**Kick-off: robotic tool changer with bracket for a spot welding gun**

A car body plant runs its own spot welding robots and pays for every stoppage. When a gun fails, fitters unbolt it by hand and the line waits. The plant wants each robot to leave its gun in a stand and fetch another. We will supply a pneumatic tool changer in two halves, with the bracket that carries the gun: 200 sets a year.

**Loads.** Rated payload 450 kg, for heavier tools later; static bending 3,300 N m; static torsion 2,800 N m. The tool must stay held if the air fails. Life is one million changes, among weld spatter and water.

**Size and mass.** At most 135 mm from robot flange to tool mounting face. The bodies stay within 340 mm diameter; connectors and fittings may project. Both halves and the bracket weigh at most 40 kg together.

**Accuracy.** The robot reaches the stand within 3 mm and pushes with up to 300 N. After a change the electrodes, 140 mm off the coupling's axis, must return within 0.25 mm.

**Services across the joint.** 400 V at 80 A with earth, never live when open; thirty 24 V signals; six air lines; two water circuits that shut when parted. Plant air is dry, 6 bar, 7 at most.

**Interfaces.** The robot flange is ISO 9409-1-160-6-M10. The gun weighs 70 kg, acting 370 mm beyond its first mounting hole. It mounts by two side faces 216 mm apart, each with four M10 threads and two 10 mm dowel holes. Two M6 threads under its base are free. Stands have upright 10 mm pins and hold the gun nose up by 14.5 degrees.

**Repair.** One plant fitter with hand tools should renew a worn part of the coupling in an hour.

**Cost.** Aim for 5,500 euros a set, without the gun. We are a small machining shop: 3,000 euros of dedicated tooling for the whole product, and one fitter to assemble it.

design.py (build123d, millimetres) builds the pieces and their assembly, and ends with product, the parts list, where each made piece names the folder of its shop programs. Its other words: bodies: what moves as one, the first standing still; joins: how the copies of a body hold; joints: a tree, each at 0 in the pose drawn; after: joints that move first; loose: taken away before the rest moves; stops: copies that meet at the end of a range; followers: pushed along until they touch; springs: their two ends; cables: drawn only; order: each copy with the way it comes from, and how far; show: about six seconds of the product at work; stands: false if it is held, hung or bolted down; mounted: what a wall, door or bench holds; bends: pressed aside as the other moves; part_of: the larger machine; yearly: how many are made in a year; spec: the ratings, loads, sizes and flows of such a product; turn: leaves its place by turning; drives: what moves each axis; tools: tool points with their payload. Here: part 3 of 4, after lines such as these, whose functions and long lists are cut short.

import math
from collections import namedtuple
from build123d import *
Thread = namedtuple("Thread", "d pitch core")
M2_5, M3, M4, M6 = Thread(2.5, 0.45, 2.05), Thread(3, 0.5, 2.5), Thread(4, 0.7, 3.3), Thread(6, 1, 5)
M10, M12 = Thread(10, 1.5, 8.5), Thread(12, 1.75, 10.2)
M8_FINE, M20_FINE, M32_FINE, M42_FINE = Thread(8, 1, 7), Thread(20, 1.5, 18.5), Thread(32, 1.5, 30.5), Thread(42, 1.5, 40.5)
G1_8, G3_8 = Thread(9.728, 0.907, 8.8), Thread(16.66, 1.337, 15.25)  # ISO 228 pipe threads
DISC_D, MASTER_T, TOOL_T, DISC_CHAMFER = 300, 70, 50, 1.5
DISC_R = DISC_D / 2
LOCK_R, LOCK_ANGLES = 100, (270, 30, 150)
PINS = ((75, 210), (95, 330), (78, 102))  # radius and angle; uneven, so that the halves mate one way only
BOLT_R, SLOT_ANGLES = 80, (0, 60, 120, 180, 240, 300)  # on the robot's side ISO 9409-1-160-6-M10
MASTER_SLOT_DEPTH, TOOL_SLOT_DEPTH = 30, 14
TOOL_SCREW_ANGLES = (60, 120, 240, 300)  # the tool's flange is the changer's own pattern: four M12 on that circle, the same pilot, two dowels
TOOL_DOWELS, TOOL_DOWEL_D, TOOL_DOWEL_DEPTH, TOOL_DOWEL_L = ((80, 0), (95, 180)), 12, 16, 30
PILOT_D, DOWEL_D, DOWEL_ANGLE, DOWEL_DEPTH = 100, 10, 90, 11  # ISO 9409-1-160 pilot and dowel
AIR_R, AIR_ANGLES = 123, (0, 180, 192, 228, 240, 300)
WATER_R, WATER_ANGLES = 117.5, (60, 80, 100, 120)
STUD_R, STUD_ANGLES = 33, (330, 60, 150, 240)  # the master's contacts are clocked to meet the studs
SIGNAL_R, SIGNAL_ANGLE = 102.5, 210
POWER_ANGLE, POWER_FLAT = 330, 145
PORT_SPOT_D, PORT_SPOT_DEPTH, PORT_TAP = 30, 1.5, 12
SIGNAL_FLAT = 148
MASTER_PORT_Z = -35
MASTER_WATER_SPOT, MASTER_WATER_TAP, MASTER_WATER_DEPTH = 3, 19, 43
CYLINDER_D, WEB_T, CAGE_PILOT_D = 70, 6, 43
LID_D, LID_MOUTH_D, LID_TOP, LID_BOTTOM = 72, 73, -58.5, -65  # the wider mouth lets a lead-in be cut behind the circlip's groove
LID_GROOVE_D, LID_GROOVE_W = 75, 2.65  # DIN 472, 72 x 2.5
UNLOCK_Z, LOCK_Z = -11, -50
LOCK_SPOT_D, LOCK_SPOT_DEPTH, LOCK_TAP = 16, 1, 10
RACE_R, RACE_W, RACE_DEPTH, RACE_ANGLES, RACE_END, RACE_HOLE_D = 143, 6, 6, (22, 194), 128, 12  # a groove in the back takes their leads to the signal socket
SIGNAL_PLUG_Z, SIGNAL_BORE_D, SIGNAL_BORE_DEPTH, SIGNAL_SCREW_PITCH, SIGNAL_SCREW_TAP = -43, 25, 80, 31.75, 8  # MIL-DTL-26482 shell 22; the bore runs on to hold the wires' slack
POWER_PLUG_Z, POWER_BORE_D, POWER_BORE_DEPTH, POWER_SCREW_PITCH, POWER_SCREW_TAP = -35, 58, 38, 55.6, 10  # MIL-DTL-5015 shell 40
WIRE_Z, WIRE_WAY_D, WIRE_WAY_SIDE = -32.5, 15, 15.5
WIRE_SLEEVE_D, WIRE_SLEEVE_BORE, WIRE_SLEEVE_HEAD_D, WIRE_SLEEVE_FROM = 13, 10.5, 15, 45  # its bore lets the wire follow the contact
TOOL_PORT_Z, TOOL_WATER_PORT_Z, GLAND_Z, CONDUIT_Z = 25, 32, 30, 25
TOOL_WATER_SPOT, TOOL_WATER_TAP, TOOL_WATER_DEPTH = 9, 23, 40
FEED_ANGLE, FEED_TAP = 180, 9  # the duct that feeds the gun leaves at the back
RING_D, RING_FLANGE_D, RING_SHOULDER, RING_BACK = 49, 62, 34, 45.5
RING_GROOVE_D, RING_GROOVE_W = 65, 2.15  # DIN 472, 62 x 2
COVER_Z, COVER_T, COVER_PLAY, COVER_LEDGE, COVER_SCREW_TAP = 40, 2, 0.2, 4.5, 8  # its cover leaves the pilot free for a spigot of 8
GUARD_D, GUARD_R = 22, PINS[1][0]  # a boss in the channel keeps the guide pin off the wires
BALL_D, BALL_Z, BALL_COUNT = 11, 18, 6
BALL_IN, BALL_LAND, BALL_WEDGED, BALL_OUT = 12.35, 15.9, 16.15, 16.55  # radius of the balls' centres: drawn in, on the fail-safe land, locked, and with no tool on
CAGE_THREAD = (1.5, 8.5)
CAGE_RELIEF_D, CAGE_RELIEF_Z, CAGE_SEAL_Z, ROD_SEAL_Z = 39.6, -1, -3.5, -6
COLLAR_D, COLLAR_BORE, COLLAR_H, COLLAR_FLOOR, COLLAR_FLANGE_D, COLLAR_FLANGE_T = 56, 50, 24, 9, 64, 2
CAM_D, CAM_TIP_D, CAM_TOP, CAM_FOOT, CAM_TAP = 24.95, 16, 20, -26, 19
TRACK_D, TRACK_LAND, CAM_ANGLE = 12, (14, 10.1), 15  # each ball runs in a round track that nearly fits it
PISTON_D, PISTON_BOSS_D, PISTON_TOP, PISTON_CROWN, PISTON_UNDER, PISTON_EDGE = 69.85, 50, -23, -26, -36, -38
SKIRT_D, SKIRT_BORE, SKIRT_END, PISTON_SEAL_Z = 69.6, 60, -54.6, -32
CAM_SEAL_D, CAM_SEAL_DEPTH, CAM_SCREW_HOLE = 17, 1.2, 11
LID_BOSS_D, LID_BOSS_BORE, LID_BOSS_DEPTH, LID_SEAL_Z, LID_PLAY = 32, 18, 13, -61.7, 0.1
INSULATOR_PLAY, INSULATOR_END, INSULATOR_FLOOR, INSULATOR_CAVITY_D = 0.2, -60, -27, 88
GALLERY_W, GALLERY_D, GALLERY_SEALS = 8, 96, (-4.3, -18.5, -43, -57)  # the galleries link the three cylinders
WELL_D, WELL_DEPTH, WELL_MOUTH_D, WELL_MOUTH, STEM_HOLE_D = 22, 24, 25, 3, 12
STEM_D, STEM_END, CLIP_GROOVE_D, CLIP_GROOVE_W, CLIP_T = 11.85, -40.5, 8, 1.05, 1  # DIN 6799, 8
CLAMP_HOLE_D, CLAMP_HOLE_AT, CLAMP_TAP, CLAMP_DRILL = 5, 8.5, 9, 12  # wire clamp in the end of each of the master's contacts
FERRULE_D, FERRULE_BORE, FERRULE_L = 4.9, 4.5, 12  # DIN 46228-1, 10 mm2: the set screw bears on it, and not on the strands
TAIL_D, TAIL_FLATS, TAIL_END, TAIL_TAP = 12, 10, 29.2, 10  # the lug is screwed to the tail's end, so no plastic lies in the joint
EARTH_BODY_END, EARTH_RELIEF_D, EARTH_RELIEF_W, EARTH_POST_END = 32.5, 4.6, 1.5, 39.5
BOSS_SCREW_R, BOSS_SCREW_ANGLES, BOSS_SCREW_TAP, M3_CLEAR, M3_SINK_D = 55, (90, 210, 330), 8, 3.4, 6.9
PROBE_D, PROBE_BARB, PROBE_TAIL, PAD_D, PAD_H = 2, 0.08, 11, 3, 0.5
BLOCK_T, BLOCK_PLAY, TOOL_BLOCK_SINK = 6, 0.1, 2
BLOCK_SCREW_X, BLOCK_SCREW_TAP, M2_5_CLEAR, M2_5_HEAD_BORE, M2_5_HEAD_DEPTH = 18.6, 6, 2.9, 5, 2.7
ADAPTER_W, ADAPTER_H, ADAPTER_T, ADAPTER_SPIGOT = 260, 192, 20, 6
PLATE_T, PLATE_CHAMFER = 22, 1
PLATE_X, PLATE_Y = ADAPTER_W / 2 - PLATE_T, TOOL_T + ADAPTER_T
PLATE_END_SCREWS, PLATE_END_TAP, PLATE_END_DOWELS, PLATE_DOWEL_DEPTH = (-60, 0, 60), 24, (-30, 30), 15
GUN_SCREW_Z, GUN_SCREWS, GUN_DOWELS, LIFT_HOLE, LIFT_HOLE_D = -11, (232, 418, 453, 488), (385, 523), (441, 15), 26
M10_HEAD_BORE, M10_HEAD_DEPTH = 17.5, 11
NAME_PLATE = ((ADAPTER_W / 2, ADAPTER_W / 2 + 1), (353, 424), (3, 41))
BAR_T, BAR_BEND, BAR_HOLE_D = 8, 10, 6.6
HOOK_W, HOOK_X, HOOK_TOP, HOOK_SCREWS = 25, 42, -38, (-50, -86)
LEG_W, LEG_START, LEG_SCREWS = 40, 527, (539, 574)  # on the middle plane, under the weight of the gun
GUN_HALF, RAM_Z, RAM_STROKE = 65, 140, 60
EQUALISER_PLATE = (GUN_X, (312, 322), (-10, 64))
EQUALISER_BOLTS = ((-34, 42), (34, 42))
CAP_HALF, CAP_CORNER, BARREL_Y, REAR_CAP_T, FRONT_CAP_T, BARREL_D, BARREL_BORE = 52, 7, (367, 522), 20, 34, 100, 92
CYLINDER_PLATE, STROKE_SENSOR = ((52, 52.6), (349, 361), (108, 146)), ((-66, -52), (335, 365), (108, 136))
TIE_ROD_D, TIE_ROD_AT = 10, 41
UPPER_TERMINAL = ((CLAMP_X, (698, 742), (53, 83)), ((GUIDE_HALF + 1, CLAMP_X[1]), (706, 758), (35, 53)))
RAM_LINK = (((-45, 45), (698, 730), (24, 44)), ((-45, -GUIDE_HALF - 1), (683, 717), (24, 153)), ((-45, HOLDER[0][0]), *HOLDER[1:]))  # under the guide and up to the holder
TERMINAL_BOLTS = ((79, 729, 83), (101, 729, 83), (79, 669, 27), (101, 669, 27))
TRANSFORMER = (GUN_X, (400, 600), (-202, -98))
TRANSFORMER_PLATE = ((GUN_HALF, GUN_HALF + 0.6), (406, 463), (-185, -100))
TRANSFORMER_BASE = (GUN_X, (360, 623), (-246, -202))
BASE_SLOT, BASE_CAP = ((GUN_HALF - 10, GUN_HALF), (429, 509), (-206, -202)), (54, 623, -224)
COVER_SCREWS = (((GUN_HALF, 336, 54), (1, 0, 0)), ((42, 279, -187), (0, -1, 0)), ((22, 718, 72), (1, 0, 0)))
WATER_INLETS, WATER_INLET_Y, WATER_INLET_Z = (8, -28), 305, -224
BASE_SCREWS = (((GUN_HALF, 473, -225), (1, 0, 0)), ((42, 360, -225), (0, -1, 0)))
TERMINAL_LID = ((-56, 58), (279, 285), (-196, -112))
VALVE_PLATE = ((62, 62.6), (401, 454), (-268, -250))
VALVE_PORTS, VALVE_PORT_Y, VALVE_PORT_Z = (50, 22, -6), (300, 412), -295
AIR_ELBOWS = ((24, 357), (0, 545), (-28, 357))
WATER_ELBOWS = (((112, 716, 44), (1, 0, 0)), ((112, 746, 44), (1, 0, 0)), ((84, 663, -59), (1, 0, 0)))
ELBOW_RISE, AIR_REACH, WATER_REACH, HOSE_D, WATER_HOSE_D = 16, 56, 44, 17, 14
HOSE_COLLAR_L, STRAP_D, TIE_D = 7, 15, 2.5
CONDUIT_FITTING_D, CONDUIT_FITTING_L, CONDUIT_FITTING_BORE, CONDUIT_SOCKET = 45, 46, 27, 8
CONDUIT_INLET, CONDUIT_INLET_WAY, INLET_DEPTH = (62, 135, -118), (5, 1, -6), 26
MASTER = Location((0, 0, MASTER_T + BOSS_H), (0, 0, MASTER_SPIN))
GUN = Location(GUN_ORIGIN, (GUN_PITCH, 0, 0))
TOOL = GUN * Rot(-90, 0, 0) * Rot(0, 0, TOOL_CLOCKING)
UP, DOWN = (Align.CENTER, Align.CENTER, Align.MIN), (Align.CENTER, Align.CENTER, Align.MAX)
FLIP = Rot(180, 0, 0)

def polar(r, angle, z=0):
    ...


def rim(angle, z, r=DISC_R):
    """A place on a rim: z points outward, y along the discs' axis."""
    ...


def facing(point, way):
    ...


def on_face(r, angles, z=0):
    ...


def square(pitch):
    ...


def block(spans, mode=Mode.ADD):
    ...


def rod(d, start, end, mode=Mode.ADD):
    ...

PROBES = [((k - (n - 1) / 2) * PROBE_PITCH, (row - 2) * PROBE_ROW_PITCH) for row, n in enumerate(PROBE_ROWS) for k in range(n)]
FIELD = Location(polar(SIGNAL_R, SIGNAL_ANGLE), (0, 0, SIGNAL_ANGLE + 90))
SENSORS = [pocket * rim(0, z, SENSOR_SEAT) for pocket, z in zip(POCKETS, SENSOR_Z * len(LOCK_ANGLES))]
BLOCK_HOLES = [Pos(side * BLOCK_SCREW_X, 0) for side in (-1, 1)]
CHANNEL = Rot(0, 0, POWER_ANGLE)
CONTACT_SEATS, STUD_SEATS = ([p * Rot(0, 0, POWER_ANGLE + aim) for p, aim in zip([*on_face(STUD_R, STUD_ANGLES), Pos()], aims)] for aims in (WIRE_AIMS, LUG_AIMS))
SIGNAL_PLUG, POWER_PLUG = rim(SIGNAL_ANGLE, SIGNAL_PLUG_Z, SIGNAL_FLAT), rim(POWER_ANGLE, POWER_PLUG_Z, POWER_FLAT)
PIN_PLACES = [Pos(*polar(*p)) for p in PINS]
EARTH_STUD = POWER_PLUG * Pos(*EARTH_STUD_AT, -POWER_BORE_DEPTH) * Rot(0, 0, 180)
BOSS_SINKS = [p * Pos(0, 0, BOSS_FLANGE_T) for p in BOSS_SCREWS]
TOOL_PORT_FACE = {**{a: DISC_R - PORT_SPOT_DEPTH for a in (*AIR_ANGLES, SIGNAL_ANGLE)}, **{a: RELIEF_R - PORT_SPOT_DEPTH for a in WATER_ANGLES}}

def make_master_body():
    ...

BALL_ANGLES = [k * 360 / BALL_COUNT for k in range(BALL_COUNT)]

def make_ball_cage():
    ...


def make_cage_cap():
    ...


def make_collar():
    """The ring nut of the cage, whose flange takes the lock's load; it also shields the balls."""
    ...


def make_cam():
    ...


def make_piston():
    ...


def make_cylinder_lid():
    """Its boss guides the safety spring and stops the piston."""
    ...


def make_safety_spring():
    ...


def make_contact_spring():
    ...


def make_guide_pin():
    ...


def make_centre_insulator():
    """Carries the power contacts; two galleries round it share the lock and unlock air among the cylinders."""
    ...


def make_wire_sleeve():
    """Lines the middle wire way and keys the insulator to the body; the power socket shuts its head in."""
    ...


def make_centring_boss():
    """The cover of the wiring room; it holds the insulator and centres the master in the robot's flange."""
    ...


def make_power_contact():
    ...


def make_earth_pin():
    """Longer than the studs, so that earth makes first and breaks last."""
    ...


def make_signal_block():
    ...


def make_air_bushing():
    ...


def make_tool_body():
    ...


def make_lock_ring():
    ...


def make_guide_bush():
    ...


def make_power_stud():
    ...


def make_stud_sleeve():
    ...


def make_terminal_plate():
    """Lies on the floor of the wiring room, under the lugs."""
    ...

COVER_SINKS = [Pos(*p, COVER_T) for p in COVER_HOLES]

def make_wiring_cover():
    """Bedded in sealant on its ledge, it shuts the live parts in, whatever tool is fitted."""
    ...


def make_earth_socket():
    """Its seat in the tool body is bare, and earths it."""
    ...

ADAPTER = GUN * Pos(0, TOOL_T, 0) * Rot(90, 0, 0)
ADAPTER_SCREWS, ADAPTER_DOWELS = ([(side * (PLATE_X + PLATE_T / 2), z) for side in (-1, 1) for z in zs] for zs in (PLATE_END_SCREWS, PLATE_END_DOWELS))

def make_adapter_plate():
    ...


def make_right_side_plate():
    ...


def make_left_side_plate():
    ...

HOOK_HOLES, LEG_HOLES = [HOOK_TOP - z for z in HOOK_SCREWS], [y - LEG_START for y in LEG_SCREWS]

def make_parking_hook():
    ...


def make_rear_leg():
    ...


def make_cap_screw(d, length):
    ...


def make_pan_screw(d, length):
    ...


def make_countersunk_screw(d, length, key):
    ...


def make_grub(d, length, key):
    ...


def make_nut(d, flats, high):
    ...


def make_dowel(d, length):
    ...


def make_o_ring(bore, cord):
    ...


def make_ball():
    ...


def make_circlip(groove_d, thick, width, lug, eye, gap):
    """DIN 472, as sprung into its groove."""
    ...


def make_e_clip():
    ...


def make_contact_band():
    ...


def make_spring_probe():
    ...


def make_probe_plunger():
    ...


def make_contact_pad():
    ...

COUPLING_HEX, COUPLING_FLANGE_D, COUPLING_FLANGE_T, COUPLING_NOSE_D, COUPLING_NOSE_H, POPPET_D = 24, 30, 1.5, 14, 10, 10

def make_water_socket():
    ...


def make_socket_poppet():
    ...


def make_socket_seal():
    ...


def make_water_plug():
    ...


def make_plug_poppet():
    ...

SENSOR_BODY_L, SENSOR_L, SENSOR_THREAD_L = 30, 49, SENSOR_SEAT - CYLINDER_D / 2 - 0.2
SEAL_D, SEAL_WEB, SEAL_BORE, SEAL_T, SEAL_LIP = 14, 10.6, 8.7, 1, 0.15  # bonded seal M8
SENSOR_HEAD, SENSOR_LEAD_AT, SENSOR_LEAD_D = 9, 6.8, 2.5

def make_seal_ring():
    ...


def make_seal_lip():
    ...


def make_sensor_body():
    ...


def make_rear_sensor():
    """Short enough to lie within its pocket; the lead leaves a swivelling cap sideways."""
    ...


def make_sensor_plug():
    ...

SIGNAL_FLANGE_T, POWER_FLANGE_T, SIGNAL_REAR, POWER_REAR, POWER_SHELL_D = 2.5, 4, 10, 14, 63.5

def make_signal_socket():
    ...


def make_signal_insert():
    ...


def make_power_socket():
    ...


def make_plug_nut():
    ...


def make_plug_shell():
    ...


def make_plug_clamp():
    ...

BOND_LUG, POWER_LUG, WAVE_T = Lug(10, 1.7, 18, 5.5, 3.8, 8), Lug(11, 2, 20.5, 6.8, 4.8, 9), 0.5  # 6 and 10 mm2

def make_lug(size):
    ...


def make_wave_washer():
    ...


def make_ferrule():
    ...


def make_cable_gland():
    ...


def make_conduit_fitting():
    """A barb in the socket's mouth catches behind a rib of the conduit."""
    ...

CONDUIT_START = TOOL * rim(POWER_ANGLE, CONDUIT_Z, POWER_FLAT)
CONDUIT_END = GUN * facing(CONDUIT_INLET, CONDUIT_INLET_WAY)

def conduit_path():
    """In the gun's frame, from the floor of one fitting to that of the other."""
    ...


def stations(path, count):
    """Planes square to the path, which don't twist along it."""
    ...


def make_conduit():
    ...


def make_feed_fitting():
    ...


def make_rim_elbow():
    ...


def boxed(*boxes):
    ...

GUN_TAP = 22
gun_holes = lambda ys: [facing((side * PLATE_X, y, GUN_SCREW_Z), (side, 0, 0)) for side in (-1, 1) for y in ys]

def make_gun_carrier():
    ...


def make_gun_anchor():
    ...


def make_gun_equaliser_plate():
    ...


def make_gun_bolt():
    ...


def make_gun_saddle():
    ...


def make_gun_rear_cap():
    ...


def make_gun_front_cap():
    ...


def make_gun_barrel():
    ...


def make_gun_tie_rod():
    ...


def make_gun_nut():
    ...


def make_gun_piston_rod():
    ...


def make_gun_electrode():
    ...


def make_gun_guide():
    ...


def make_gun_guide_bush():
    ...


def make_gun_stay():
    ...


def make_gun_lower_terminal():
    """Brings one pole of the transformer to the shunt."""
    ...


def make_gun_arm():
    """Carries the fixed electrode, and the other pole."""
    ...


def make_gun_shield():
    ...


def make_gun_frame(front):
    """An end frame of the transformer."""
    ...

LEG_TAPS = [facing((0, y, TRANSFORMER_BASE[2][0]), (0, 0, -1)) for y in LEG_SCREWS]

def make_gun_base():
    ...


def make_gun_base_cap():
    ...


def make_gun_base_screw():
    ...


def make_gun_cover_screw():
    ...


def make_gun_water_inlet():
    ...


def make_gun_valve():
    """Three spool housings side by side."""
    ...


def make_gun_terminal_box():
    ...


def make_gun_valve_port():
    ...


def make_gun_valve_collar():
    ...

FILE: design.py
def make_gun_elbow(hose, reach):
    """Stands on z = 0; the hose leaves along x."""
    r, end = hose / 2, reach - HOSE_COLLAR_L
    with BuildPart() as elbow:
        Cylinder(r - 1.5, ELBOW_RISE, align=UP)
        block(((-r, r + 1), (-r, r), (ELBOW_RISE - r, ELBOW_RISE + r)))
        rod(hose - 2, (r, 0, ELBOW_RISE), (end, 0, ELBOW_RISE))
        with BuildSketch(Plane.YZ.offset(end - 1.3 * hose)):
            with Locations((0, ELBOW_RISE)):
                RegularPolygon(r + 1.5, 6, major_radius=False)
        extrude(amount=1.3 * hose)
    return elbow.part


def make_gun_collar(hose, reach):
    with BuildPart() as collar:
        rod(hose + 9, (reach - HOSE_COLLAR_L, 0, ELBOW_RISE), (reach, 0, ELBOW_RISE))
        rod(hose + 0.2, (reach - HOSE_COLLAR_L + 1, 0, ELBOW_RISE), (reach, 0, ELBOW_RISE), Mode.SUBTRACT)
    return collar.part


# ---------------------------------------------------------------- where the copies lie

LOCKS = [MASTER * p for p in on_face(LOCK_R, LOCK_ANGLES)]
RINGS = [TOOL * p for p in on_face(LOCK_R, LOCK_ANGLES)]
BALLS = [lock * rim(a, BALL_Z, BALL_IN) for lock in LOCKS for a in BALL_ANGLES]
CONTACTS, STUDS = [MASTER * p for p in CONTACT_SEATS], [TOOL * p for p in STUD_SEATS]
FERRULE_LIFT = (CLAMP_HOLE_D - FERRULE_D) / 2
FERRULES = [p * Pos(0, 0, STEM_END + CLAMP_HOLE_AT + FERRULE_LIFT) * Rot(0, 90, 0) for p in CONTACTS]
LUGS = [p * Pos(0, 0, z) for p, z in zip(STUDS, (*[TAIL_END] * 4, EARTH_BODY_END))]
COVER = TOOL * CHANNEL * Pos(0, 0, COVER_Z)
SINK_DEPTH = (2.24 * M3.d - M3_SINK_D) / 2
MASTER_FIELD, TOOL_FIELD = MASTER * FIELD, TOOL * FIELD * Pos(0, 0, TOOL_BLOCK_SINK) * FLIP
BLIND_PORTS = [MASTER * rim(a, z, DISC_R - LOCK_SPOT_DEPTH) for a in LOCK_ANGLES[1:] for z in (UNLOCK_Z, LOCK_Z)]
SIGNAL_SCREWS = [MASTER * SIGNAL_PLUG * Pos(*p, SIGNAL_FLANGE_T) for p in square(SIGNAL_SCREW_PITCH)]
POWER_SCREWS = [MASTER * POWER_PLUG * Pos(*p, POWER_FLANGE_T) for p in square(POWER_SCREW_PITCH)]
GLAND = TOOL * rim(SIGNAL_ANGLE, GLAND_Z, TOOL_PORT_FACE[SIGNAL_ANGLE])
FEED, FEED_PLUG = TOOL * Pos(*polar(AIR_R, FEED_ANGLE, TOOL_T)), TOOL * rim(FEED_ANGLE, TOOL_PORT_Z, TOOL_PORT_FACE[FEED_ANGLE])
RIM_ELBOWS = [TOOL * rim(a, TOOL_WATER_PORT_Z, TOOL_PORT_FACE[a]) for a in WATER_ANGLES[2:]]
PLATES = [GUN * Location(Plane((side * PLATE_X, 0, 0), (0, 1, 0), (1, 0, 0))) for side in (1, -1)]
HOOKS = [GUN * Location(Plane((side * HOOK_X, PLATE_Y + BAR_T, HOOK_TOP), (0, 0, -1), (0, -1, 0))) for side in (1, -1)]
LEG = GUN * Location(Plane((0, LEG_START, TRANSFORMER_BASE[2][0]), (0, 1, 0), (0, 0, -1)))
BAR_SCREWS = [*(hook * Pos(x, 0, 0) * FLIP for hook in HOOKS for x in HOOK_HOLES), *(LEG * Pos(x, 0, BAR_T) for x in LEG_HOLES)]
PLATE_SCREWS = [GUN * p * Pos(0, 0, PLATE_T - M10_HEAD_DEPTH) for p in gun_holes(GUN_SCREWS)]
PLATE_DOWELS = [GUN * p * Pos(0, 0, -16) for p in gun_holes(GUN_DOWELS)]
END_DOWELS = [ADAPTER * Pos(*p, -ADAPTER_T - PLATE_DOWEL_DEPTH) for p in ADAPTER_DOWELS]
TIE_RODS = square(2 * TIE_ROD_AT)
REAR_FACE = BARREL_Y[0] - REAR_CAP_T
GUN_NUTS = [*(facing((x, REAR_FACE, RAM_Z + z), (0, -1, 0)) for x, z in TIE_RODS), facing((0, REAR_FACE + 1.5, RAM_Z), (0, -1, 0))]
GUN_BOLTS = [*(Pos(*p) for p in TERMINAL_BOLTS), *(facing((x, EQUALISER_PLATE[1][0] - 3, z), (0, -1, 0)) for x, z in EQUALISER_BOLTS)]
CYLINDER_PORTS = [GUN * Location((x, y, RAM_Z + CAP_HALF), (0, 0, -90)) for x, y in AIR_ELBOWS]
COOLING_PORTS = [GUN * Location(Plane(p, (0, 0, -1), stem)) for p, stem in WATER_ELBOWS]

if __name__ == "__main__":
    at = lambda places, piece, shift=0: [p * Pos(0, 0, shift) * piece for p in places]
    signal_block, fitting, washer = make_signal_block(), make_conduit_fitting(), make_wave_washer()
    assembly = Compound(children=[
        MASTER * make_master_body(),  # Master body-1
        *at(LOCKS, make_ball_cage()),  # Ball cage
        *at(LOCKS, make_cage_cap()),  # Cage cap
        *at([lock * Rot(0, 0, 45) for lock in LOCKS], make_collar()),  # Collar
        *at(BALLS, make_ball()),  # Ball
        *at(LOCKS, make_cam()),  # Cam
        *at(LOCKS, make_piston()),  # Piston
        *at([lock * Pos(0, 0, PISTON_UNDER) * FLIP for lock in LOCKS], make_cap_screw(10, 25)),  # Cam screw
        *at(LOCKS, make_safety_spring(), LID_TOP),  # Safety spring
        *at(LOCKS, make_cylinder_lid()),  # Cylinder lid
        *at(LOCKS, make_circlip(LID_GROOVE_D, 2.5, 6.4, 7.8, 3, 9.6), LID_BOTTOM - 2.5),  # Lid circlip
        *at(LOCKS, make_o_ring(64, 3), PISTON_SEAL_Z),  # Piston seal
        *at(LOCKS, make_o_ring(25, 2), ROD_SEAL_Z),  # Rod seal
        *at(LOCKS, make_o_ring(39, 2), CAGE_SEAL_Z),  # Cage seal
        *at(LOCKS, make_o_ring(68, 2), LID_SEAL_Z),  # Lid seal
        *at(LOCKS, make_o_ring(14, 1.5), CAM_FOOT - CAM_SEAL_DEPTH / 2),  # Cam seal
        *at(BLIND_PORTS, make_grub(G1_8.d, 8, 5)),  # Drilling plug
        *at([MASTER * p for p in PIN_PLACES], make_guide_pin()),  # Guide pin
        MASTER * make_centre_insulator(),  # Centre insulator-1
        *at([MASTER * Pos(0, 0, z) for z in GALLERY_SEALS], make_o_ring(96, 2)),  # Gallery seal
        MASTER * rim(POWER_ANGLE, WIRE_Z, WIRE_SLEEVE_FROM) * make_wire_sleeve(),  # Wire sleeve-1
        MASTER * make_centring_boss(),  # Centring boss-1
        *at([MASTER * p for p in BOSS_SINKS], make_countersunk_screw(3, 10, 2), SINK_DEPTH),  # Boss screw
        *at(CONTACTS[:4], make_power_contact()),  # Power contact
        *at(CONTACTS[:4], make_contact_spring(), -WELL_DEPTH),  # Contact spring
        CONTACTS[4] * make_earth_pin(),  # Earth pin-1
        *at([MASTER * p * Rot(0, 0, a + 90) for p, a in zip([*on_face(STUD_R, STUD_ANGLES), Pos()], (*STUD_ANGLES, 15))], make_e_clip(), INSULATOR_FLOOR - CLIP_T),  # Contact clip
        *at(FERRULES, make_ferrule()),  # Wire ferrule
        *at([p * Pos(0, 0, STEM_END) * FLIP for p in CONTACTS], make_grub(6, 6, 3), -2 * FERRULE_LIFT),  # Wire screw
        *at([MASTER_FIELD, TOOL_FIELD], signal_block),  # Signal block
        *at([field * p for field in (MASTER_FIELD, TOOL_FIELD) for p in BLOCK_HOLES], make_cap_screw(2.5, 8), -M2_5_HEAD_DEPTH),  # Signal block screw
        *at([MASTER_FIELD * Pos(*p) for p in PROBES], make_spring_probe()),  # Spring probe
        *at([MASTER_FIELD * Pos(*p) for p in PROBES], make_probe_plunger()),  # Probe plunger
        *at([MASTER * p for p in on_face(AIR_R, AIR_ANGLES)], make_air_bushing()),  # Air bushing
        *at([MASTER * p for p in on_face(WATER_R, WATER_ANGLES)], make_water_socket()),  # Water socket
        *at([MASTER * p for p in on_face(WATER_R, WATER_ANGLES)], make_socket_seal()),  # Socket seal
        *at([MASTER * p for p in on_face(WATER_R, WATER_ANGLES)], make_socket_poppet()),  # Socket poppet
        *at([MASTER * p for p in SENSORS], make_seal_ring()),  # Sensor seal ring
        *at([MASTER * p for p in SENSORS], make_seal_lip()),  # Sensor seal lip
        *at([MASTER * p for p in SENSORS[:2]], make_sensor_body()),  # Piston sensor
        *at([MASTER * p for p in SENSORS[:2]], make_sensor_plug()),  # Sensor plug
        *at([MASTER * p for p in SENSORS[2:]], make_rear_sensor()),  # Rear piston sensor
        MASTER * SIGNAL_PLUG * make_signal_socket(),  # Signal socket-1
        MASTER * SIGNAL_PLUG * make_signal_insert(),  # Signal insert-1
        *at(SIGNAL_SCREWS, make_pan_screw(3, 8)),  # Signal socket screw
        MASTER * EARTH_STUD * make_lug(BOND_LUG),  # Earth lug-1
        MASTER * EARTH_STUD * Pos(0, 0, BOND_LUG.thick) * washer,  # Earth washer-1
        MASTER * EARTH_STUD * Pos(0, 0, BOND_LUG.thick + WAVE_T) * make_cap_screw(6, 12),  # Earth screw-1
        MASTER * POWER_PLUG * make_power_socket(),  # Power socket-1
        *at(POWER_SCREWS, make_pan_screw(4, 12)),  # Power socket screw
        MASTER * POWER_PLUG * make_plug_nut(),  # Plug nut-1
        MASTER * POWER_PLUG * make_plug_shell(),  # Plug shell-1
        MASTER * POWER_PLUG * make_plug_clamp(),  # Plug clamp-1

        TOOL * make_tool_body(),  # Tool body-1
        *at(RINGS, make_lock_ring()),  # Lock ring
        *at(RINGS, make_circlip(RING_GROOVE_D, 2, 5.5, 7.3, 2.5, 8.6), RING_BACK),  # Ring circlip
        *at([TOOL * p for p in PIN_PLACES], make_guide_bush()),  # Guide bush
        *at(STUDS[:4], make_power_stud()),  # Power stud
        *at(STUDS[:4], make_stud_sleeve()),  # Stud sleeve
        TOOL * CHANNEL * make_terminal_plate(),  # Terminal plate-1
        *at(LUGS, make_lug(POWER_LUG)),  # Power lug
        *at(LUGS, washer, POWER_LUG.thick),  # Lug washer
        *at(LUGS[:4], make_cap_screw(6, 10), POWER_LUG.thick + WAVE_T),  # Lug screw
        LUGS[4] * Pos(0, 0, POWER_LUG.thick + WAVE_T) * make_nut(6, 10, 3),  # Earth nut-1
        COVER * make_wiring_cover(),  # Wiring cover-1
        *at([COVER * p for p in COVER_SINKS], make_countersunk_screw(3, 8, 2), SINK_DEPTH),  # Cover screw
        STUDS[4] * make_earth_socket(),  # Earth socket-1
        STUDS[4] * make_contact_band(),  # Contact band-1
        *at([TOOL_FIELD * Pos(x, -y) for x, y in PROBES], make_contact_pad()),  # Contact pad
        *at([TOOL * p for p in on_face(WATER_R, WATER_ANGLES)], make_water_plug()),  # Water plug
        *at([TOOL * p for p in on_face(WATER_R, WATER_ANGLES, -COUPLING_NOSE_H)], make_plug_poppet()),  # Plug poppet
        *at(RIM_ELBOWS, make_rim_elbow()),  # Water elbow
        FEED * make_feed_fitting(),  # Feed fitting-1
        FEED_PLUG * make_grub(G3_8.d, 10, 8),  # Port plug-1
        GLAND * make_cable_gland(),  # Cable gland-1
        *at([CONDUIT_START * Rot(0, 0, -130), CONDUIT_END], fitting),  # Conduit fitting
        GUN * make_conduit(),  # Conduit-1
        *at([TOOL * p * FLIP for p in on_face(BOLT_R, TOOL_SCREW_ANGLES, TOOL_SLOT_DEPTH)], make_cap_screw(12, 55)),  # Tool screw
        *at([TOOL * Pos(*polar(*p, TOOL_T - TOOL_DOWEL_DEPTH)) for p in TOOL_DOWELS], make_dowel(TOOL_DOWEL_D, TOOL_DOWEL_L)),  # Tool dowel
        ADAPTER * make_adapter_plate(),  # Adapter plate-1
        *at([ADAPTER * Pos(*p) for p in ADAPTER_SCREWS], make_cap_screw(10, 30), -M10_HEAD_DEPTH),  # Adapter screw
        *at(END_DOWELS, make_dowel(DOWEL_D, 30)),  # Adapter dowel
        PLATES[0] * make_right_side_plate(),  # Right side plate-1
        PLATES[1] * make_left_side_plate(),  # Left side plate-1
        *at(PLATE_SCREWS, make_cap_screw(10, 30)),  # Gun screw
        *at(PLATE_DOWELS, make_dowel(DOWEL_D, 30)),  # Gun dowel
        GUN * boxed(NAME_PLATE),  # Rating plate-1
        *at(HOOKS, make_parking_hook()),  # Parking hook
        LEG * make_rear_leg(),  # Rear leg-1
        *at(BAR_SCREWS, make_cap_screw(6, 20)),  # Bar screw
        GUN * make_gun_carrier(),  # Gun carrier-1
        GUN * make_gun_anchor(),  # Gun anchor-1
        GUN * make_gun_equaliser_plate(),  # Gun equaliser plate-1
        GUN * make_gun_saddle(),  # Gun saddle-1
        GUN * make_gun_rear_cap(),  # Gun rear cap-1
        GUN * make_gun_front_cap(),  # Gun front cap-1
        GUN * make_gun_barrel(),  # Gun barrel-1
        *at([GUN * Pos(x, 0, z) for x, z in TIE_RODS], make_gun_tie_rod()),  # Gun tie rod
        *at([GUN * p for p in GUN_NUTS], make_gun_nut()),  # Gun nut
        *at([GUN * p for p in GUN_BOLTS], make_gun_bolt()),  # Gun bolt
        GUN * make_gun_piston_rod(),  # Gun piston rod-1
        GUN * make_gun_electrode(),  # Gun electrode-1
        GUN * make_gun_guide(),  # Gun guide-1
        GUN * make_gun_guide_bush(),  # Gun guide bush-1
        GUN * make_gun_stay(),  # Gun stay-1
        GUN * boxed(*UPPER_TERMINAL, *RAM_LINK),  # Gun terminal-1
        GUN * make_gun_lower_terminal(),  # Gun lower terminal-1
        GUN * make_gun_shield(),  # Gun shield-1
        GUN * make_gun_arm(),  # Gun arm-1
        GUN * boxed(TRANSFORMER),  # Gun transformer-1
        GUN * boxed(TRANSFORMER_PLATE),  # Gun transformer plate-1
        GUN * make_gun_frame(False),  # Gun rear frame-1
        GUN * make_gun_frame(True),  # Gun front frame-1
        GUN * make_gun_base(),  # Gun base-1
        GUN * facing(BASE_CAP, (0, 1, 0)) * make_gun_base_cap(),  # Gun base cap-1
        *at([GUN * facing(*p) for p in BASE_SCREWS], make_gun_base_screw()),  # Gun base screw
        *at([GUN * facing(*p) for p in COVER_SCREWS], make_gun_cover_screw()),  # Gun cover screw
        *at([GUN * facing((x, TRANSFORMER_BASE[1][0], WATER_INLET_Z), (0, -1, 0)) for x in WATER_INLETS], make_gun_water_inlet()),  # Gun water inlet
        GUN * make_gun_terminal_box(),  # Gun terminal box-1
        GUN * boxed(TERMINAL_LID),  # Gun terminal lid-1
        GUN * make_gun_valve(),  # Gun valve-1
        GUN * boxed(VALVE_PLATE),  # Gun valve plate-1
        *at([GUN * Pos(x, 0, 0) for x in VALVE_PORTS], make_gun_valve_port()),  # Gun valve port
        *at([GUN * Pos(x, 0, 0) for x in VALVE_PORTS], make_gun_valve_collar()),  # Gun valve collar
        *at(CYLINDER_PORTS, make_gun_elbow(HOSE_D, AIR_REACH)),  # Gun air elbow
        *at(CYLINDER_PORTS, make_gun_collar(HOSE_D, AIR_REACH)),  # Gun air collar
        *at(COOLING_PORTS, make_gun_elbow(WATER_HOSE_D, WATER_REACH)),  # Gun water elbow
        *at(COOLING_PORTS, make_gun_collar(WATER_HOSE_D, WATER_REACH)),  # Gun water collar
        GUN * boxed(CYLINDER_PLATE),  # Gun cylinder plate-1
        GUN * boxed(STROKE_SENSOR),  # Gun stroke sensor-1
    ])


# ---------------------------------------------------------------- the product

def copies(name, count, first=1):
    return [f"{name}-{k}" for k in range(first, first + count)]


def spot(place, x=0, y=0, z=0):
    return [round(v, 3) for v in (place * Pos(x, y, z)).position]


def way(place, x=0, y=0, z=1):
    return [round(v, 6) for v in (place * Pos(x, y, z)).position - place.position]


def thread(size, z0, z1, male=True):
    return {"male": male, "d": size.d, "pitch": size.pitch, "from": [0, 0, z0], "to": [0, 0, z1]}


def taps(size, places, depth):
    return [{"male": False, "d": size.d, "pitch": size.pitch, "from": spot(p), "to": spot(p, z=-depth)} for p in places]


def made(folder, material, finish, **more):
    return {"folder": folder, "material": material, "finish": finish, **more}


def bought(name, material, finish, grams, **more):
    return {"bought": name, "material": material, "finish": finish, "grams": grams, **more}


GUN_UNIT = "C-type spot welding gun with air cylinder and 31 kVA 400 V transformer"


def gun(material, finish, grams, **more):
    return bought(GUN_UNIT, material, finish, grams, **more)


BODY_ALLOY, ALLOY, HARD, STAINLESS = "aluminium 7075-T6", "aluminium 6061-T6", "stainless steel 420", "stainless steel 303"
RACE_STEEL, CAGE_STEEL = "bearing steel 100Cr6", "case-hardening steel 16MnCr5"  # at 60 HRC: the balls press the cam with 2.6 GPa, the ring with 4.1 and the cage with 2
FLAG_STEEL = "stainless steel 430"  # magnetic, so that the sensors see the piston's narrow rim
BRASS, LAMINATE, INSULATION, STEEL = "brass C360", "phenolic laminate", "PBT-GF30 V0", "structural steel S355"
BODY_FINISH, PLATE_FINISH, OLIVE = "#7d7263 anodised aluminium", "#8f99a3 anodised aluminium", "#77756a paint"
SENSOR = "inductive proximity sensor M8 x 1, range 1.5 mm, NO, pressure-proof, 24 V 100 mA"
SENSOR_UNIT, SOCKET_UNIT, PLUG_UNIT = f"{SENSOR}, M12 plug", "valved water coupling DN8, socket M20 x 1.5 with lip seal, for 0.5 mm of offset", "valved water coupling DN8, plug M20 x 1.5"
SIGNAL_UNIT, POWER_UNIT = "MIL-DTL-26482 receptacle 22-41, 24 V 3 A", "MIL-DTL-5015 cable plug, shell 40, 5 x 80 A, with cable clamp"
PROBE_UNIT, SEAL_UNIT = "spring contact probe, plugged into a barbed 2 mm receptacle, 1.5 mm of travel, gold-plated, 24 V 3 A", "bonded seal M8, 8.7 x 14 x 1, nitrile, 400 bar"
POWER_THREAD = Thread(POWER_SHELL_D, 1.588, 61.8)  # 2 1/2-16 UN

PIECES = {
    "Master body": made("master_body", BODY_ALLOY, BODY_FINISH, threads=[
        *taps(G1_8, [rim(a, z, DISC_R - LOCK_SPOT_DEPTH) for a in LOCK_ANGLES for z in (UNLOCK_Z, LOCK_Z)], LOCK_TAP),
        *taps(G3_8, [rim(a, MASTER_PORT_Z, DISC_R - PORT_SPOT_DEPTH) for a in (*AIR_ANGLES, *WATER_ANGLES)], PORT_TAP)]),
    "Ball cage": made("ball_cage", CAGE_STEEL, "#b4c2d8 steel", threads=[thread(M42_FINE, *CAGE_THREAD)]),
    "Cage cap": made("cage_cap", STAINLESS, "stainless steel"),
    "Collar": made("collar", STAINLESS, "stainless steel", threads=[thread(M42_FINE, 0, COLLAR_FLOOR, False)]),
    "Ball": {"bought": "BALL 11"},
    "Cam": made("cam", RACE_STEEL, "steel"),
    "Piston": made("piston", FLAG_STEEL, "stainless steel"),
    "Cam screw": {"bought": "ISO4762 M10x25"},
    "Safety spring": made("safety_spring", "spring steel", "blackened steel"),
    "Cylinder lid": made("cylinder_lid", ALLOY, "aluminium"),
    "Lid circlip": bought("bore circlip DIN 472 72 x 2.5, groove 75 x 2.65", "spring steel", "blackened spring steel", 20),
    "Piston seal": {"bought": "ORING 64x3"},
    "Rod seal": {"bought": "ORING 25x2"},
    "Cage seal": {"bought": "ORING 39x2"},
    "Lid seal": {"bought": "ORING 68x2"},
    "Cam seal": {"bought": "ORING 14x1.5"},
    "Drilling plug": bought("screw plug DIN906 R1/8, brass, hexagon socket 5", "brass", "brass", 4, threads=[thread(G1_8, 0, -8)]),
    "Guide pin": made("guide_pin", HARD, "stainless steel"),
    "Centre insulator": made("centre_insulator", INSULATION, "#6f6d68 plastic"),
    "Gallery seal": {"bought": "ORING 96x2"},
    "Wire sleeve": made("wire_sleeve", LAMINATE, "#5d4c40 plastic"),
    "Centring boss": made("centring_boss", ALLOY, BODY_FINISH),
    "Boss screw": {"bought": "ISO10642 M3x10"},
    "Power contact": made("power_contact", BRASS, "brass"),
    "Contact spring": made("contact_spring", "stainless steel 304", "stainless steel"),
    "Earth pin": made("earth_pin", BRASS, "nickel"),
    "Contact clip": {"bought": "DIN6799 8"},
    "Wire ferrule": bought("wire end ferrule DIN 46228-1, 10 mm2 x 12, uninsulated", "copper, tinned", "tin", 0.3),
    "Wire screw": {"bought": "ISO4026 M6x6"},
    "Signal block": made("signal_block", LAMINATE, "#5d4c40 plastic"),
    "Signal block screw": {"bought": "ISO4762 M2.5x8", "finish": "blackened steel"},
    "Spring probe": bought(PROBE_UNIT, "brass", "gold", 0.25),
    "Probe plunger": bought(PROBE_UNIT, "brass", "gold", 0.05),
    "Air bushing": made("air_bushing", "rubber NBR", "#5a5046 rubber"),
    "Water socket": bought(SOCKET_UNIT, "brass", "brass", 32, threads=[thread(M20_FINE, -MASTER_WATER_SPOT, 3 - MASTER_WATER_TAP)]),
    "Socket seal": bought(SOCKET_UNIT, "rubber EPDM", "black rubber", 0.2),
    "Socket poppet": bought(SOCKET_UNIT, "brass", "brass", 2),
    "Sensor seal ring": bought(SEAL_UNIT, "zinc steel", "zinc steel", 0.5),
    "Sensor seal lip": bought(SEAL_UNIT, "rubber", "black rubber", 0.1),
    "Piston sensor": bought(SENSOR_UNIT, "stainless steel", "black plastic", 30, threads=[thread(M8_FINE, SEAL_T, -SENSOR_THREAD_L)]),
    "Sensor plug": bought(SENSOR_UNIT, "brass", "nickel", 10),
    "Rear piston sensor": bought(f"{SENSOR}, short, with a swivelling side lead", "stainless steel", "stainless steel", 9, threads=[thread(M8_FINE, SEAL_T, -SENSOR_THREAD_L)]),
    "Signal socket": bought(SIGNAL_UNIT, "aluminium", "#7a6f5e paint", 30),
    "Signal insert": bought(SIGNAL_UNIT, "rubber", "#2b2620 plastic", 12),
    "Signal socket screw": {"bought": "ISO7045 M3x8", "finish": "blackened steel"},
    "Earth lug": bought("bare ring terminal 6 mm2, M6", "copper, tinned", "tin", 2.1),
    "Earth washer": {"bought": "DIN137 M6"},
    "Earth screw": {"bought": "ISO4762 M6x12"},
    "Power socket": bought("MIL-DTL-5015 receptacle, shell 40, 5 x 80 A", "aluminium", "#7f7868 paint", 280, threads=[thread(POWER_THREAD, 8, 24)]),
    "Power socket screw": {"bought": "ISO7045 M4x12", "finish": "blackened steel"},
    "Plug nut": bought(POWER_UNIT, "aluminium", "#756d5a paint", 45, threads=[thread(POWER_THREAD, 8, 24, False)]),
    "Plug shell": bought(POWER_UNIT, "aluminium", "#85857c paint", 300),
    "Plug clamp": bought(POWER_UNIT, "aluminium", "#8d959c paint", 80),
    "Tool body": made("tool_body", BODY_ALLOY, BODY_FINISH, threads=taps(G3_8, [rim(a, TOOL_PORT_Z, TOOL_PORT_FACE[a]) for a in AIR_ANGLES], PORT_TAP)),
    "Lock ring": made("lock_ring", RACE_STEEL, "#9a948c steel"),
    "Ring circlip": bought("bore circlip DIN 472 62 x 2, groove 65 x 2.15", "spring steel", "blackened spring steel", 12),
    "Guide bush": made("guide_bush", HARD, "stainless steel"),
    "Power stud": made("power_stud", BRASS, "brass"),
    "Stud sleeve": made("stud_sleeve", INSULATION, "#5d4c40 plastic"),
    "Terminal plate": made("terminal_plate", INSULATION, "#5d4c40 plastic"),
    "Power lug": bought("bare ring terminal 10 mm2, M6", "copper, tinned", "tin", 3.9),
    "Lug washer": {"bought": "DIN137 M6"},
    "Lug screw": {"bought": "ISO4762 M6x10"},
    "Earth nut": {"bought": "ISO4035 M6"},
    "Wiring cover": made("wiring_cover", "PC V0", "black plastic"),
    "Cover screw": {"bought": "ISO10642 M3x8"},
    "Earth socket": made("earth_socket", BRASS, "nickel"),
    "Contact band": bought("louvred contact band for a 15 mm pin, silver-plated", "phosphor bronze", "silver", 1, flexible=True),
    "Contact pad": bought("press-in contact pad 2 mm, barbed, gold-plated, 24 V 3 A", "brass", "gold", 0.3),
    "Water plug": bought(PLUG_UNIT, "stainless steel", "chrome", 50, threads=[thread(M20_FINE, TOOL_WATER_SPOT, TOOL_WATER_TAP - 3)]),
    "Plug poppet": bought(PLUG_UNIT, "brass", "brass", 2),
    "Water elbow": bought("push-in elbow G3/8, 12 mm tube, low, 10 bar", "brass", "nickel", 45, threads=[thread(G3_8, 0, -8)]),
    "Feed fitting": bought("push-in pneumatic fitting G1/8, 8 mm tube, straight, 10 bar", "brass", "nickel", 14, threads=[thread(G1_8, 0, -6)]),
    "Port plug": bought("screw plug DIN906 R3/8, brass, hexagon socket 8", "brass", "brass", 14, threads=[thread(G3_8, 0, -10)]),
    "Cable gland": bought("EMC screen gland M20 x 1.5, nickel-plated brass, for cable of 9 to 13 mm", "brass", "nickel", 47, threads=[thread(M20_FINE, 0, -7)]),
    "Conduit fitting": bought("straight conduit fitting M32 x 1.5 for corrugated conduit 36", "PA6", "#8aa3bb plastic", 35, threads=[thread(M32_FINE, 0, -12)]),
    "Conduit": bought("corrugated conduit 36 mm, polyamide", "PA6", "#8aa3bb plastic", 45, flexible=True),
    "Tool screw": {"bought": "ISO4762 M12x55", "finish": "blackened steel"},
    "Tool dowel": {"bought": "ISO2338 12x30"},
    "Adapter plate": made("adapter_plate", ALLOY, PLATE_FINISH),
    "Adapter screw": {"bought": "ISO4762 M10x30", "finish": "zinc steel"},
    "Adapter dowel": {"bought": "ISO2338 10x30"},
    "Right side plate": made("right_side_plate", ALLOY, PLATE_FINISH),
    "Left side plate": made("left_side_plate", ALLOY, PLATE_FINISH),
    "Gun screw": {"bought": "ISO4762 M10x30", "finish": "zinc steel"},
    "Gun dowel": {"bought": "ISO2338 10x30", "finish": "blackened steel"},
    "Rating plate": bought("self-adhesive aluminium rating plate 71 x 38", "aluminium", "#56565a paint", 7),
    "Parking hook": made("parking_hook", STEEL, "black paint"),
    "Rear leg": made("rear_leg", STEEL, "black paint"),
    "Bar screw": {"bought": "ISO4762 M6x20"},
    "Gun carrier": gun("aluminium", "#2a63a8 paint", 9000, threads=taps(M10, gun_holes(GUN_SCREWS[1:]), GUN_TAP)),
    "Gun anchor": gun("aluminium", "aluminium", 700, threads=taps(M10, gun_holes(GUN_SCREWS[:1]), GUN_TAP)),
    "Gun equaliser plate": gun("steel", "#5c584c paint", 800),
    "Gun saddle": gun("aluminium", OLIVE, 6000),
    "Gun rear cap": gun("aluminium", "#0a96c8 paint", 550),
    "Gun front cap": gun("aluminium", "#0a96c8 paint", 900),
    "Gun barrel": gun("aluminium", "aluminium", 500),
    "Gun tie rod": gun("steel", "steel", 95),
    "Gun nut": gun("steel", "#b3a888 steel", 13),
    "Gun bolt": gun("steel", "zinc steel", 20),
    "Gun piston rod": gun("steel", "chrome", 2300),
    "Gun electrode": gun("copper", "copper", 1200),
    "Gun guide": gun("aluminium", PLATE_FINISH, 1100),
    "Gun guide bush": gun("steel", "steel", 40),
    "Gun stay": gun("steel", "chrome", 340),
    "Gun terminal": gun("copper", "copper", 1900),
    "Gun lower terminal": gun("copper", "#8a5d43 paint", 2500),
    "Gun shield": gun("phenolic laminate", "#5d4c40 plastic", 35),
    "Gun arm": gun("copper", "#8a5d43 paint", 14000),
    "Gun transformer": gun("steel", "#1f8a3c paint", 17000),
    "Gun transformer plate": gun("aluminium", "#c3cbd8 paint", 8),
    "Gun rear frame": gun("aluminium", "#85878a paint", 2600),
    "Gun front frame": gun("aluminium", "#85878a paint", 830),
    "Gun base": gun("aluminium", "#6f7274 paint", 3000, threads=taps(M6, LEG_TAPS, 18)),
    "Gun base cap": gun("PA6", "black plastic", 6),
    "Gun base screw": gun("brass", "brass", 18),
    "Gun cover screw": gun("steel", "zinc steel", 4),
    "Gun water inlet": gun("brass", "brass", 70),
    "Gun terminal box": gun("PA6", "black plastic", 900, threads=taps(M32_FINE, [facing(CONDUIT_INLET, CONDUIT_INLET_WAY)], 14)),
    "Gun terminal lid": gun("PA6", "#33399a plastic", 70),
    "Gun valve": gun("aluminium", "#9aa0a6 paint", 800),
    "Gun valve plate": gun("aluminium", "#2f7a3a paint", 2),
    "Gun valve port": gun("brass", "brass", 250),
    "Gun valve collar": gun("acetal", "#e8cf2a plastic", 3),
    "Gun air elbow": gun("brass", "brass", 110),
    "Gun air collar": gun("acetal", "#e8cf2a plastic", 3),
    "Gun water elbow": gun("brass", "brass", 60),
    "Gun water collar": gun("acetal", "#e8cf2a plastic", 2),
    "Gun cylinder plate": gun("aluminium", "#c3cbd8 paint", 1),
    "Gun stroke sensor": gun("PA6", "#d8d8d8 plastic", 20),
}

GUN_COUNTS = {"Gun tie rod": 4, "Gun nut": 5, "Gun bolt": 6, "Gun base screw": 2, "Gun cover screw": 3, "Gun water inlet": 2, "Gun valve port": 3, "Gun valve collar": 3,
              "Gun air elbow": 3, "Gun air collar": 3, "Gun water elbow": 3, "Gun water collar": 3}
GUN_COPIES = [c for name, piece in PIECES.items() if piece.get("bought") == GUN_UNIT for c in copies(name, GUN_COUNTS.get(name, 1))]
MASTER_COUNTS = {"Master body": 1, "Ball cage": 3, "Cage cap": 3, "Collar": 3, "Safety spring": 3, "Cylinder lid": 3, "Lid circlip": 3, "Rod seal": 3, "Cage seal": 3, "Lid seal": 3,
                 "Drilling plug": 4, "Guide pin": 3, "Centre insulator": 1, "Gallery seal": 4, "Wire sleeve": 1, "Centring boss": 1, "Boss screw": 3, "Contact spring": 4, "Earth pin": 1, "Signal block": 1,
                 "Spring probe": len(PROBES), "Air bushing": 6, "Water socket": 4, "Socket seal": 4, "Piston sensor": 2, "Sensor plug": 2, "Signal socket": 1, "Signal insert": 1,
                 "Rear piston sensor": 4, "Sensor seal ring": 6, "Sensor seal lip": 6, "Signal block screw": 2, "Earth lug": 1, "Earth washer": 1, "Earth screw": 1,
                 "Signal socket screw": 4, "Power socket": 1, "Power socket screw": 4, "Plug nut": 1, "Plug shell": 1, "Plug clamp": 1}


def docking():
    """The turn, about a fixed axis, and the slide along the tool's axis that together bring the master to the tool."""
    turn = (TOOL * MASTER.inverse()).wrapped.Transformation().GetRotation()
    angle, about = turn.GetRotationAngle(), Vector(turn.X(), turn.Y(), turn.Z()).normalized()
    axis, apart = Vector(way(TOOL)), TOOL.position - MASTER.position
    slide = apart.dot(about) / axis.dot(about)
    chord = apart - axis * slide
    return math.degrees(angle), about, slide, MASTER.position + chord / 2 + about.cross(chord) / (2 * math.tan(angle / 2))


DOCK_TURN, DOCK_ABOUT, DOCK_SLIDE, DOCK_AT = docking()
APPROACH = ((0.25, 87, 0.4), (0.32, 105, 0.1), (0.42, 119, 0.2), (1, 150, 0.8))  # share of the turn, slide, seconds
PRESSURE = 0.6  # N/mm2
LOCK_FORCE, RAM_FORCE = (round(PRESSURE * math.pi * d ** 2 / 4, -1) for d in (CYLINDER_D, BARREL_BORE))
BALL_FORCE = round(LOCK_FORCE / math.tan(math.radians(CAM_ANGLE)) / BALL_COUNT, -1)  # on the locking cone, before friction
PAYLOAD, MOMENT = 450, 3300  # kg; N m of static bending, which pries about the rim
LOCK_LOAD = round(1000 * MOMENT * (DISC_R + LOCK_R) / sum((DISC_R + LOCK_R * math.cos(math.radians(a - LOCK_ANGLES[0]))) ** 2 for a in LOCK_ANGLES), -2)
TORQUE = 2800  # N m of static torsion, which the guide pins take
PIN_LOAD = round(1000 * TORQUE / sum(r for r, _ in PINS), -2)
THREE, FOUR, PROBE_NUMBERS = range(1, 4), range(1, 5), range(1, len(PROBES) + 1)
locks = lambda travel: {f"lock {k}": travel for k in THREE}
lock_of = lambda ball: (ball - 1) // BALL_COUNT + 1
BALL_NUMBERS = range(1, len(BALLS) + 1)


def lead(body, d, finish, points, on_ram=0):
    """A wire or hose through those points; so many of the first move with the gun's ram."""
    points = [Vector(p) for p in points]
    ways = [(points[min(k + 1, len(points) - 1)] - points[max(k - 1, 0)]).normalized() for k in range(len(points))]
    return {"d": d, "finish": finish, "through": [["ram" if k < on_ram else body, [round(v, 2) for v in p], [round(v, 3) for v in w]] for k, (p, w) in enumerate(zip(points, ways))]}


in_gun = lambda *points: [spot(GUN, *p) for p in points]
POWER_WIRE_D, BOND_WIRE_D, SIGNAL_WIRE_D = 6.5, 5, 1.2  # 10, 6 and 0.25 mm2, finely stranded
WIRE_COLOURS = ("black", "black", "#7a4a2a", "#7a4a2a", "#9ab52e")


# The ways of the four contacts' wires and of the earth wire, as (toward the connector, sideways, height)
WIRE_LANES = ((0, WIRE_Z - 1), (18.2, -30.6), (13, -35.2), (-18.2, -30.6), (-13, -35.2))
ROOM_WAYS = ((), ((22, 20.4, -31.3),), ((-6, 11, -33.5), (14, 12.6, -35)), ((22, -20.4, -31.3),), ((23, -11.2, -34.5),))
CHANNEL_WAYS = (((66, 3, 31.5), (81, 11, 28), (GUARD_R, 14.8, 26), (113, 12, 25.4)),
                ((34, 17, 32.6), (60, 19.5, 31.5), (GUARD_R, 20.3, 31), (113, 16.5, 30.5)),
                ((-4, 18.3, 32.6), (14, 13.4, 33), (33, 10.6, 34.5), (60, 11.5, 36), (GUARD_R, 14.8, 36.2), (113, 9.5, 35.5)),
                ((34, -17.1, 31.8), (60, -18.5, 29.5), (GUARD_R, -17.5, 27), (113, -13, 25.5)),
                ((36, -12, 36.2), (60, -13.5, 36), (GUARD_R, -15.5, 35), (113, -13, 32.5)))
BUNDLE_R, BUNDLE_ANGLES = 6.2, (-54, 18, 90, 234, 162)
BOND_R, BOND_TURN = 25.5, range(180, -91, -30)


def power_wires():
    planes = [GUN * Location(p) for p in stations(conduit_path(), 24)]
    floor, rear = POWER_FLAT - POWER_BORE_DEPTH, POWER_FLAT - POWER_REAR
    for ferrule, lug, lane, room, channel, angle, colour in zip(FERRULES, LUGS, WIRE_LANES, ROOM_WAYS, CHANNEL_WAYS, BUNDLE_ANGLES, WIRE_COLOURS):
        start = [spot(ferrule, z=FERRULE_L / 2 + dz) for dz in (0, 4)]
        yield lead("master", POWER_WIRE_D, f"{colour} plastic", [*start, *(spot(MASTER * CHANNEL, *p) for p in (*room, *((r, *lane) for r in (56, floor, rear))))])
        inside = [*(spot(lug, POWER_LUG.end + dx, 0, POWER_LUG.tube / 2 + 0.1) for dx in (0, 2)), *(spot(TOOL * CHANNEL, *p) for p in channel)]
        mouth = [spot(CONDUIT_START, *polar(r, angle, dz)) for r, dz in ((1.4 * BUNDLE_R, -14), (BUNDLE_R, 10))]
        offset = (planes[0].inverse() * CONDUIT_START * Pos(*polar(BUNDLE_R, angle))).position
        yield lead("tool", POWER_WIRE_D, f"{colour} plastic", [*inside, *mouth, *(spot(p, offset.X, offset.Y) for p in planes), spot(planes[-1], offset.X, offset.Y, CONDUIT_FITTING_L - CONDUIT_SOCKET + INLET_DEPTH)])
    # the master body's bond to the socket's earth contact; it lies in a turn round the other wires, so that the socket can hang clear while the lug is screwed down
    start = [spot(MASTER * EARTH_STUD, BOND_LUG.end + dx, 0, BOND_LUG.tube / 2 + 0.1) for dx in (0, 2)]
    turn = [(-19, -9.5, 3.2), *(polar(BOND_R, a, 4 + (BOND_TURN[0] - a) / 22) for a in BOND_TURN), (-15, -20, rear - floor)]
    yield lead("master", BOND_WIRE_D, f"{WIRE_COLOURS[-1]} plastic", [*start, *(spot(MASTER * POWER_PLUG, x, y, z - POWER_BORE_DEPTH) for x, y, z in turn)])


def signal_wires():
    for x, y in PROBES:
        # the wires fold back in the bore behind their way: 60 of slack, with which the socket or the block comes out
        u, v = 0.4 * x, 0.33 * y
        r = 6.2 + v
        fold = [(u, 24 + r * math.sin(math.radians(a)), SIGNAL_PLUG_Z + r * math.cos(math.radians(a))) for a in (0, 45, 90, 135, 180)]
        yield lead("master", SIGNAL_WIRE_D, "white plastic", [spot(MASTER_FIELD, *p) for p in (
            (x, y, -PROBE_TAIL), (0.9 * x, 0.9 * y, -15), (u, v, -24), (u, v, -29), (u, 2.2 + 0.7 * v, SIGNAL_PLUG_Z + 8.4 + 0.7 * v), (u, 8, SIGNAL_PLUG_Z + r), (u, 18, SIGNAL_PLUG_Z + r), *fold,
            (u, 18, SIGNAL_PLUG_Z - r), (u, 0, SIGNAL_PLUG_Z - r), (u, -18, SIGNAL_PLUG_Z - v), (u, SIGNAL_R + SIGNAL_REAR - SIGNAL_FLAT, SIGNAL_PLUG_Z + 2 - v))])
        # these are the grey cable's cores: with the gland slackened, it slides in and the block comes out
        u, v = 0.3 * x, 0.4 * y
        yield lead("tool", SIGNAL_WIRE_D, "white plastic", [spot(TOOL * FIELD, *p) for p in ((x, y, TOOL_BLOCK_SINK + PROBE_TAIL), (0.85 * x, 0.9 * y, 17), (u, v - 1, 23), (u, 0.7 * v - 7, GLAND_Z - 2 + 0.7 * v),
                                                                                            (u, -16, GLAND_Z + v), (u, SIGNAL_R + 7 - TOOL_PORT_FACE[SIGNAL_ANGLE], GLAND_Z + v))])


def sensor_leads():
    """From the rear sensors along their groove, where sealant beds them, and up to the signal socket."""
    for sensor, (out, up) in zip(SENSORS[2:], ((-1, -1), (-1, 1), (1, -1), (1, 1))):
        r, z = RACE_R + 1.4 * out, RACE_DEPTH / 2 - MASTER_T + 1.4 * up
        cap = Vector(spot(sensor, 0, -5, SENSOR_LEAD_AT))
        angle = math.degrees(math.atan2(cap.Y, cap.X))
        bend = [(cap.X, cap.Y, min(cap.Z - 0.5, z + 9)), polar((r + math.hypot(cap.X, cap.Y)) / 2, angle + 1.1, z + 2.6), polar(r, angle + 3.6, z)]
        run = [polar(r, a, z) for a in range(10 * math.ceil(angle / 10 + 0.6), RACE_ANGLES[1], 10)]
        rise = [polar(r - 1.6, RACE_ANGLES[1] + 2, z), polar(r - 11.6, SIGNAL_ANGLE - 4.5, z), polar(RACE_END + 1.4 * out - 0.5, SIGNAL_ANGLE - 0.6 * up - 0.6, z + 4),
                polar(RACE_END + 1.7 * out + 1, SIGNAL_ANGLE - 0.6 * up + 0.6, -55 - 0.6 * out), polar(SIGNAL_FLAT - SIGNAL_REAR, SIGNAL_ANGLE - 0.6 * up + 0.8, -50.5 - 2.2 * out)]
        yield lead("master", SENSOR_LEAD_D, "black plastic", [spot(MASTER, *p) for p in (cap, *bend, *run, *rise)])
